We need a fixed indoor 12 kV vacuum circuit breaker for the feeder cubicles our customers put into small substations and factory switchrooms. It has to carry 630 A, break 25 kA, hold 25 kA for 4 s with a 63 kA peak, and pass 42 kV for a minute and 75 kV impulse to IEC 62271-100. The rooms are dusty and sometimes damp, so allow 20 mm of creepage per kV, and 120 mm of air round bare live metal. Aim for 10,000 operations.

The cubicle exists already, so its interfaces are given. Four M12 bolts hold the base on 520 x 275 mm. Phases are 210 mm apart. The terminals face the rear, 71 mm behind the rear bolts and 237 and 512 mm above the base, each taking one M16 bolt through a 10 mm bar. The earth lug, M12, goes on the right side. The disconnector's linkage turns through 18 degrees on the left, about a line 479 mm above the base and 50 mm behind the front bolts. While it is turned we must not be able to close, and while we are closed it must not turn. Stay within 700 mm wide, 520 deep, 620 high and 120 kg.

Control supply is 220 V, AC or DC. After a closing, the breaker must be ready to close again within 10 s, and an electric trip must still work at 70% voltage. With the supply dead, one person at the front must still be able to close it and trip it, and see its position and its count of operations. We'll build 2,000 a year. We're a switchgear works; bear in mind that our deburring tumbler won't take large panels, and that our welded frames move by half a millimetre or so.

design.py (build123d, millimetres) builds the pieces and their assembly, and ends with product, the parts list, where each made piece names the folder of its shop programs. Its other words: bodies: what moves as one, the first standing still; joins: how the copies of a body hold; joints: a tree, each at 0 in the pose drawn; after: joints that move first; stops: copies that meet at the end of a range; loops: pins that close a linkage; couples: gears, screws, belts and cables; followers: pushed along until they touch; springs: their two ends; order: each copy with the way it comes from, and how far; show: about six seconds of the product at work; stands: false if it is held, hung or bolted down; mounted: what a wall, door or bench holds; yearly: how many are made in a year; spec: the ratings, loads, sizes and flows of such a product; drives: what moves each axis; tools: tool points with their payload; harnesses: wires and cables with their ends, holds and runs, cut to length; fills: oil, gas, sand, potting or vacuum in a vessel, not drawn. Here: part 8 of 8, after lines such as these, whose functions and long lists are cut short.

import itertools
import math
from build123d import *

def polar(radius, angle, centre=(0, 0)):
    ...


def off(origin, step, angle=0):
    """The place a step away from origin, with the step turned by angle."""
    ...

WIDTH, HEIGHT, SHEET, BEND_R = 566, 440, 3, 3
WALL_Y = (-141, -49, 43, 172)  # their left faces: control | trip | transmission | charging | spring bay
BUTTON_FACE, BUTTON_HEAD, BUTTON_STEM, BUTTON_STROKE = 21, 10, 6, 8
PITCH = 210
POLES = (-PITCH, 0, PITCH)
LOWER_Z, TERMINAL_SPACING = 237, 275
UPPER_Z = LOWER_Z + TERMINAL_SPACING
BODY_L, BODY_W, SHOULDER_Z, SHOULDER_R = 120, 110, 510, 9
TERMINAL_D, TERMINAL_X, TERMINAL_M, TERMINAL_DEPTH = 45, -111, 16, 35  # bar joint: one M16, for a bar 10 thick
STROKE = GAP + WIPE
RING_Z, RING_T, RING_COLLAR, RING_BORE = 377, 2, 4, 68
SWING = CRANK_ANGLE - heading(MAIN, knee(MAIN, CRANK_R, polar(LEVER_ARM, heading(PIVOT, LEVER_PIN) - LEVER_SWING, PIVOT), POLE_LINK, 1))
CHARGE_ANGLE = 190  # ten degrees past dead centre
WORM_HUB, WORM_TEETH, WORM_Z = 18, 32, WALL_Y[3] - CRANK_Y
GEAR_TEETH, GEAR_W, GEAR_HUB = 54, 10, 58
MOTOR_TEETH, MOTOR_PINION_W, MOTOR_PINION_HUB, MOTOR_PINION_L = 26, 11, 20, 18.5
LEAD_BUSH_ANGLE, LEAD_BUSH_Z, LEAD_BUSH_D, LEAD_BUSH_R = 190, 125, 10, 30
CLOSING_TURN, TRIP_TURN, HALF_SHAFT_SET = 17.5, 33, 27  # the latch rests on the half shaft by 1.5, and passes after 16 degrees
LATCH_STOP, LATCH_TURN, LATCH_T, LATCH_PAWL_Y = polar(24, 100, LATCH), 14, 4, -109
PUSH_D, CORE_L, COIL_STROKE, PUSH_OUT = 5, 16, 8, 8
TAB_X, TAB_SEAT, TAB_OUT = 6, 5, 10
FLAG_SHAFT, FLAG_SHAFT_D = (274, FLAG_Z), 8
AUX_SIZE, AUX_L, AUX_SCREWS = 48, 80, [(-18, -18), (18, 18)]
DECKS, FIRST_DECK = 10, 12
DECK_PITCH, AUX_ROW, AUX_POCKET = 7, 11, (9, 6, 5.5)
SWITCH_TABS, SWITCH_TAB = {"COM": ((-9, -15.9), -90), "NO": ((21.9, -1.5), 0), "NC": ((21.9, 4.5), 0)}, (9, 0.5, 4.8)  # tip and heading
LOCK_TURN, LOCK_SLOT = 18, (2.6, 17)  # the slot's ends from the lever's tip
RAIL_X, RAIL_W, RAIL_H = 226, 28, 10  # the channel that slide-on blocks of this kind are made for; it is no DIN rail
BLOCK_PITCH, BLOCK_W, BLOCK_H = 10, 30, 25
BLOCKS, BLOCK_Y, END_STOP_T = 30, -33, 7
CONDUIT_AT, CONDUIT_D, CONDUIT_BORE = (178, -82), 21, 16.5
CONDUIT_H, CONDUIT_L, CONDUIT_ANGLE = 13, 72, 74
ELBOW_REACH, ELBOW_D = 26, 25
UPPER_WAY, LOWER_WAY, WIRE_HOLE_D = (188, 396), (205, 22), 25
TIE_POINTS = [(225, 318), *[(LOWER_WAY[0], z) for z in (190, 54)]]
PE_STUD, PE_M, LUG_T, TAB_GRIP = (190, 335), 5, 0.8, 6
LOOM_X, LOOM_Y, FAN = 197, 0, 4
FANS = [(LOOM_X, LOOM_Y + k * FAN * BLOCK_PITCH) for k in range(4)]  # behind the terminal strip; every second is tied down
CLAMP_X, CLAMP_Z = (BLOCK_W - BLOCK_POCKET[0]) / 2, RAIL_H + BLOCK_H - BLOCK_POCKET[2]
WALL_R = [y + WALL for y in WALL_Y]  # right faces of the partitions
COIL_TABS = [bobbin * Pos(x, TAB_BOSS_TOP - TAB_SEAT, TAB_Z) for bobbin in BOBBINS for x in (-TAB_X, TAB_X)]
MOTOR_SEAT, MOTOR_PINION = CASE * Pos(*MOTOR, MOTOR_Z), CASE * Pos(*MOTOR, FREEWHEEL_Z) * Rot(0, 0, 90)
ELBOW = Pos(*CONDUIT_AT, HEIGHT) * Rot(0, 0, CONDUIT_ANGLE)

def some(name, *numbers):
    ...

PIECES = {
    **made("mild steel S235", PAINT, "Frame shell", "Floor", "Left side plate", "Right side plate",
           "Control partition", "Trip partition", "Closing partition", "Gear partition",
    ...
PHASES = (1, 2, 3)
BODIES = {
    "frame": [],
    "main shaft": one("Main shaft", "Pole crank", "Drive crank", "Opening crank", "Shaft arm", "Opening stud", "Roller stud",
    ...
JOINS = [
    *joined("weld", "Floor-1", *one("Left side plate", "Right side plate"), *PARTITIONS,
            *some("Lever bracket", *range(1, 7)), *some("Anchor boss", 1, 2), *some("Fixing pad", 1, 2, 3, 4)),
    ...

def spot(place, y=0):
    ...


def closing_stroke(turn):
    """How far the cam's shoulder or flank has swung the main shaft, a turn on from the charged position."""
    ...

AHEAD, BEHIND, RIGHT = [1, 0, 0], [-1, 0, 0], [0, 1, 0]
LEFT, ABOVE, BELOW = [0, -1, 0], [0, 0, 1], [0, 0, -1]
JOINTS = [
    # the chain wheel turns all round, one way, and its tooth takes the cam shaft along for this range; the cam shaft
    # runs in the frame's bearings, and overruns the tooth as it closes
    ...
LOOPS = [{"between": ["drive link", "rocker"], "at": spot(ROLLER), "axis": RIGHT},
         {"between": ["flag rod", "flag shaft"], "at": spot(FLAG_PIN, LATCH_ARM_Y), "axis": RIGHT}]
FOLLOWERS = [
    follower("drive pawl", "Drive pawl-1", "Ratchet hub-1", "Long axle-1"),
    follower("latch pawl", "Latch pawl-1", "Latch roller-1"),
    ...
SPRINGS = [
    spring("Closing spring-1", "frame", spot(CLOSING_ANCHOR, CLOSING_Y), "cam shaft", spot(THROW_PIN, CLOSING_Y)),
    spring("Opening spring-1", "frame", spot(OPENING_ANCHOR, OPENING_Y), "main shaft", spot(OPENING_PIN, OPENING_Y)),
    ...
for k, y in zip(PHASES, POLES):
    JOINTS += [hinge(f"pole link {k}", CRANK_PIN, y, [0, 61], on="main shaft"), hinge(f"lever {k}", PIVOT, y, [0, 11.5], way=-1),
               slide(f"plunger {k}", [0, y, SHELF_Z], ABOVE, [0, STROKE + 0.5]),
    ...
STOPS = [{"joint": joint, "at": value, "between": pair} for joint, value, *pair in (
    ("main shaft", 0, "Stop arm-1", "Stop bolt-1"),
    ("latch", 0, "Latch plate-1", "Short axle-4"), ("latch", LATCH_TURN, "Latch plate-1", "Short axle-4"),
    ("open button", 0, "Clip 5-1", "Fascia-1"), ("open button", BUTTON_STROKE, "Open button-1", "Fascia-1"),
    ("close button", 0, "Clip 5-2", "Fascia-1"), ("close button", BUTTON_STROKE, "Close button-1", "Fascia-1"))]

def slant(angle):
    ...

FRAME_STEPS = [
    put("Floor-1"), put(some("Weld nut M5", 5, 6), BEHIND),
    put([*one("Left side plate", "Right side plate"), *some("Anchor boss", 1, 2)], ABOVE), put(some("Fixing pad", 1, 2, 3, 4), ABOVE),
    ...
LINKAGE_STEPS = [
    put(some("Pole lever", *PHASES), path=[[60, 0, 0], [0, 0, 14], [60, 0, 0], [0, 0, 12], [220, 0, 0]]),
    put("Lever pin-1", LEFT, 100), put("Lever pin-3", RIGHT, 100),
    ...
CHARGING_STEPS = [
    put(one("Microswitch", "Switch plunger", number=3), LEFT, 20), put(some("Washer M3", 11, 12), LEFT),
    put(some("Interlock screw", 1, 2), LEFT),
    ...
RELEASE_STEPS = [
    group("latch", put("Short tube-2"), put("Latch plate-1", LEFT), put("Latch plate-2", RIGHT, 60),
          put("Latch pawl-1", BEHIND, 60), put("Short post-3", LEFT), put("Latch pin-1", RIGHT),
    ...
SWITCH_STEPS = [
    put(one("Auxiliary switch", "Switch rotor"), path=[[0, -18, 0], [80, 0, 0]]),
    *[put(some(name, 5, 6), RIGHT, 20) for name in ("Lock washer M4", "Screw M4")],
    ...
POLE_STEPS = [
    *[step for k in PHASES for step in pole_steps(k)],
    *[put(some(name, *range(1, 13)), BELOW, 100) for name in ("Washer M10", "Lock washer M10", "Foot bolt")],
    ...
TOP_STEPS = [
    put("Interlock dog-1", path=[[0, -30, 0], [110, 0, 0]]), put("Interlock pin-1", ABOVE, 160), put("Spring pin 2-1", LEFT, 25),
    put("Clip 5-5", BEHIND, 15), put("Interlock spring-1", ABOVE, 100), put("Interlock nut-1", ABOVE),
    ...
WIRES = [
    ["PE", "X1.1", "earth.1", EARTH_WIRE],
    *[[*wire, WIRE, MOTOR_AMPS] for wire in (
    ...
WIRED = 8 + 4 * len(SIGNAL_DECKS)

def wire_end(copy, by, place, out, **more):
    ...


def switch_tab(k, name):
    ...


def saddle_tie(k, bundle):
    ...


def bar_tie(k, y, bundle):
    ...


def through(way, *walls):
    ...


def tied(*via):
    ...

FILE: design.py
WIRE_ENDS = {
    **{f"X{k}": wire_end(f"Terminal block-{k}", "fork M3", (RAIL_X - CLAMP_X, BLOCK_Y + (k - 0.5) * BLOCK_PITCH, HEIGHT + CLAMP_Z),
                         BEHIND, row=ABOVE) for k in range(1, WIRED + 1)},
    **{socket: {"board": "Control board-1", "ref": socket, "fitted_in_place": True} for socket in ("J1", "J2")},
    **{f"{kind} {row}": wire_end("Auxiliary switch-1", "ferrule",
                                 spot(off(FLAG_SHAFT, (x, way * (AUX_SIZE / 2 - AUX_POCKET[1]))), WALL_Y[0] - FIRST_DECK),
                                 [0, 0, way], row=LEFT, pitch=DECK_PITCH)
       for kind, way in (("make", 1), ("break", -1)) for row, x in (("rear", -AUX_ROW), ("front", AUX_ROW))},
    **{f"S{k} {name}": switch_tab(k, name) for k in (1, 2, 3) for name in SWITCH_TABS if k == 1 or name != "NC"},
    **{f"tab {k}": wire_end(f"Coil tab-{k}", "spade 2.8", (tab * Pos(Y=TAB_SEAT + TAB_OUT - TAB_GRIP)).position, BELOW, row=RIGHT)
       for k, tab in enumerate(COIL_TABS, 1)},
    "motor": wire_end("Gear motor-1", "lead", (MOTOR_SEAT * Pos(*polar(LEAD_BUSH_R, LEAD_BUSH_ANGLE), LEAD_BUSH_Z)).position,
                      slant(LEAD_BUSH_ANGLE), row=RIGHT, pitch=2.5),
    "earth": wire_end("Control partition-1", f"ring M{PE_M}", spot(PE_STUD, WALL_R[0]), ABOVE, row=RIGHT),
}
WIRE_HOLDS = {
    **{f"fan {k + 1}": {"at": [*FANS[k], HEIGHT + CONDUIT_H], "along": RIGHT} for k in (0, 2)},
    "fan 2": saddle_tie(6, 9.5), "fan 4": saddle_tie(7, 5),
    "inlet": {"at": [CONDUIT_AT[0], -103, UPPER_WAY[1]], "along": RIGHT},
    "trunk": bar_tie(1, -115, 15.5), "upper": bar_tie(1, 0, 6.5), "switches": bar_tie(1, 115, 6.5),
    "auxiliary": {"at": [205, -166, 400], "along": AHEAD},
    "board": saddle_tie(1, 12), "plugs": {"at": [TIE_POINTS[0][0], -156, 298], "along": ABOVE},
    "middle": saddle_tie(2, 7), "foot": saddle_tie(3, 7),
    "floor": bar_tie(2, -95, 7), "lower": bar_tie(2, -20, 6), "trip": saddle_tie(4, 4.5), "charging": saddle_tie(5, 4.5),
}
IN_CONDUIT = [list((ELBOW * Pos(x, 0, z)).position) for x, z in
              (*[(x, CONDUIT_H) for x in range(CONDUIT_L, ELBOW_REACH, -15)],
               *[polar(CONDUIT_H, angle, (CONDUIT_H, 0)) for angle in range(90, 181, 30)], (0, -CONDUIT_H))]
WIRE_RUNS = [
    *[["fan 1", length, [LOOM_X - 6, LOOM_Y + 16, HEIGHT + 18], *[[LOOM_X - 13, LOOM_Y + 4, HEIGHT + 25]] * (k < 5), f"X{k}"]
      for k, length in enumerate((83, 73, 70, 76, 67), 1)],
    *[[f"fan {k // FAN + 1}", 33 + k % FAN * BLOCK_PITCH, f"X{terminal}"] for k, terminal in enumerate(range(6, WIRED + 1))],
    *[[f"fan {k}", FAN * BLOCK_PITCH + 1, f"fan {k + 1}"] for k in range(1, len(FANS))],
    {"via": ["fan 1", 146, *IN_CONDUIT, "inlet"], "dressed": True},
    ["inlet", 66, [188, -120, 388], "earth"],
    tied("inlet", 106, *through(UPPER_WAY, 2), "upper", 122, *through(UPPER_WAY, 3), "switches"),
    *[["switches", length, [200, 150, 392], end] for end, length in (("S1 COM", 90), ("S2 COM", 85))],
    *[["switches", length, [176, 155, 345], end] for end, length in (("S1 NO", 110), ("S1 NC", 115), ("S2 NO", 110))],
    ["inlet", 104, [230, -82, 419], "S3 COM"], ["inlet", 145, [272, -78, 392], "S3 NO"],
    ["inlet", 11, "trunk", 66, *through(UPPER_WAY, 1), "auxiliary"],
    ["auxiliary", 75, "make rear"], ["auxiliary", 95, "make front"], tied("auxiliary", 90, "board"), ["board", 21, "plugs"],
    ["plugs", 100, [245, -165, 284], "break rear"], ["plugs", 130, [255, -165, 276], "break front"],
    ["plugs", 100, "J1"], ["plugs", 135, [255, -185, 268], "J2"],
    tied("plugs", 112, "middle", 137, "foot", 90, *through(LOWER_WAY, 1), "floor", 80,
         *through(LOWER_WAY, 2), "lower", 110, *through(LOWER_WAY, 3), "charging"),
    ["floor", 60, "trip"], ["trip", 34, "tab 1"], ["trip", 39, "tab 2"],
    ["charging", 85, "tab 3"], ["charging", 85, "tab 4"], ["lower", 65, "motor"],
]

product = {
    "name": "Fixed indoor vacuum circuit breaker, 12 kV 630 A 25 kA",
    "yearly": 2000,
    "pieces": PIECES,
    "bodies": BODIES,
    "joins": JOINS,
    "joints": JOINTS,
    "stops": STOPS,
    "loops": LOOPS,
    "couples": [
        {"follows": "sprocket shaft", "drive": "charge", "between": ["Motor sprocket-1", "Chain wheel-1"], "belt": "Chain-1"},
        {"follows": "motor shaft", "drive": "sprocket shaft",
         "ratio": -GEAR_TEETH / MOTOR_TEETH, "between": ["Motor pinion-1", "Freewheel gear-1"]},
        # the crank, untied and put on the hand shaft, turns the worm; the wheel's roller clutch then takes the sprocket's
        # shaft along, one way only, which is not listed
        {"follows": "worm wheel", "drive": "hand shaft", "ratio": -1 / WORM_TEETH, "between": ["Worm wheel-1", "Worm-1"]},
    ],
    "followers": FOLLOWERS,
    "springs": SPRINGS,
    "drives": [
        {"joint": "charge", "by": ["Gear motor-1", "Motor output-1"], "rated": 45, "peak": 90, "speed": 45},
        {"joint": "trip armature", "by": ["Winding-1", "Armature-1"], "rated": 65, "peak": 100, "speed": 800},
        {"joint": "closing armature", "by": ["Winding-2", "Armature-2"], "rated": 65, "peak": 100, "speed": 800},
    ],
    "order": FRAME_STEPS + LINKAGE_STEPS + CHARGING_STEPS + RELEASE_STEPS + SWITCH_STEPS + POLE_STEPS + TOP_STEPS,
    "show": [
        {"move": {"charge": CHARGE_ANGLE}, "seconds": 1.6, "steady": True},
        {"move": {"close button": BUTTON_STROKE, "closing armature": COIL_STROKE}, "seconds": 0.4},  # either of the two frees the cam
        *[{"move": {"close": turn, "main shaft": closing_stroke(turn)}, "seconds": 0.1, "steady": True}
          for turn in (40, 45, *range(50, 140, 10))],
        {"move": {"close": 360 - CHARGE_ANGLE}, "seconds": 0.2, "steady": True},
        {"move": {"close button": 0, "closing armature": 0, "main shaft": round(SWING)}, "seconds": 0.4},
        {"move": {"open button": BUTTON_STROKE, "trip armature": COIL_STROKE}, "seconds": 0.4},
        {"move": {"latch": LATCH_TURN}, "seconds": 0.2},
        {"move": {"main shaft": 0}, "seconds": 0.5},
        {"move": {"latch": 0}, "seconds": 0.2},
        {"move": {"open button": 0, "trip armature": 0, "interlock": LOCK_TURN}, "seconds": 0.7},
        {"move": {"interlock": 0}, "seconds": 0.6},
    ],
    "harnesses": [{"name": "Control", "after": "End stop-2", "ends": WIRE_ENDS, "holds": WIRE_HOLDS, "runs": WIRE_RUNS, "wires": WIRES}],
    "stands": False,
    "mounted": ["Floor-1"],
    "fills": [{"in": f"Ceramic-{k}", "of": "vacuum", "litres": 0.5} for k in PHASES],
    "spec": {
        "grams": 102000,
        "volts": 12000, "amps": 630, "hz": 50, "ka": 25, "bil_kv": 75, "watts_lost": 60, "cooling": "AN", "ip": "IP00",
        "mates": [[f"{name}-{k}", "M16", [TERMINAL_X, y, z], BEHIND]
                  for name, z in (("Upper terminal", UPPER_Z), ("Lower terminal", LOWER_Z)) for k, y in zip(PHASES, POLES)]
        + [["Earth boss-1", "M12"]] + [[pad, "M12"] for pad in some("Fixing pad", 1, 2, 3, 4)],
        "swap": {"pull": AHEAD, "grip": "Left side plate-1", "live": False, "tools": True,
                 "release": "four M12 fixing bolts, the six terminal bolts, the earth bolt and the panel's wires at the terminal strip"},
        "work": [
            # rated is the mean torque of the closing spring's 65 J through the cam, less a tenth for friction
            {"drive": "main shaft", "by": "spring", "out": "plunger 2", "travel": STROKE, "newtons": 2400, "rated": 78000},
            {"drive": "charge", "by": "motor", "out": "charge flag", "travel": 9, "rated": 45000},
            {"drive": "open button", "by": "finger", "out": "half shaft", "travel": HALF_SHAFT_SET},
        ],
        "loads": [{"on": "Upper terminal-1", "newtons": 500, "way": RIGHT, "at": [TERMINAL_X, -PITCH, UPPER_Z]},  # the bar's pull
                  {"on": "Pole body-2", "newtons": 1640, "way": RIGHT, "at": [0, -BODY_W / 2, RING_Z]}],  # 63 kA peak between phases
    },
}
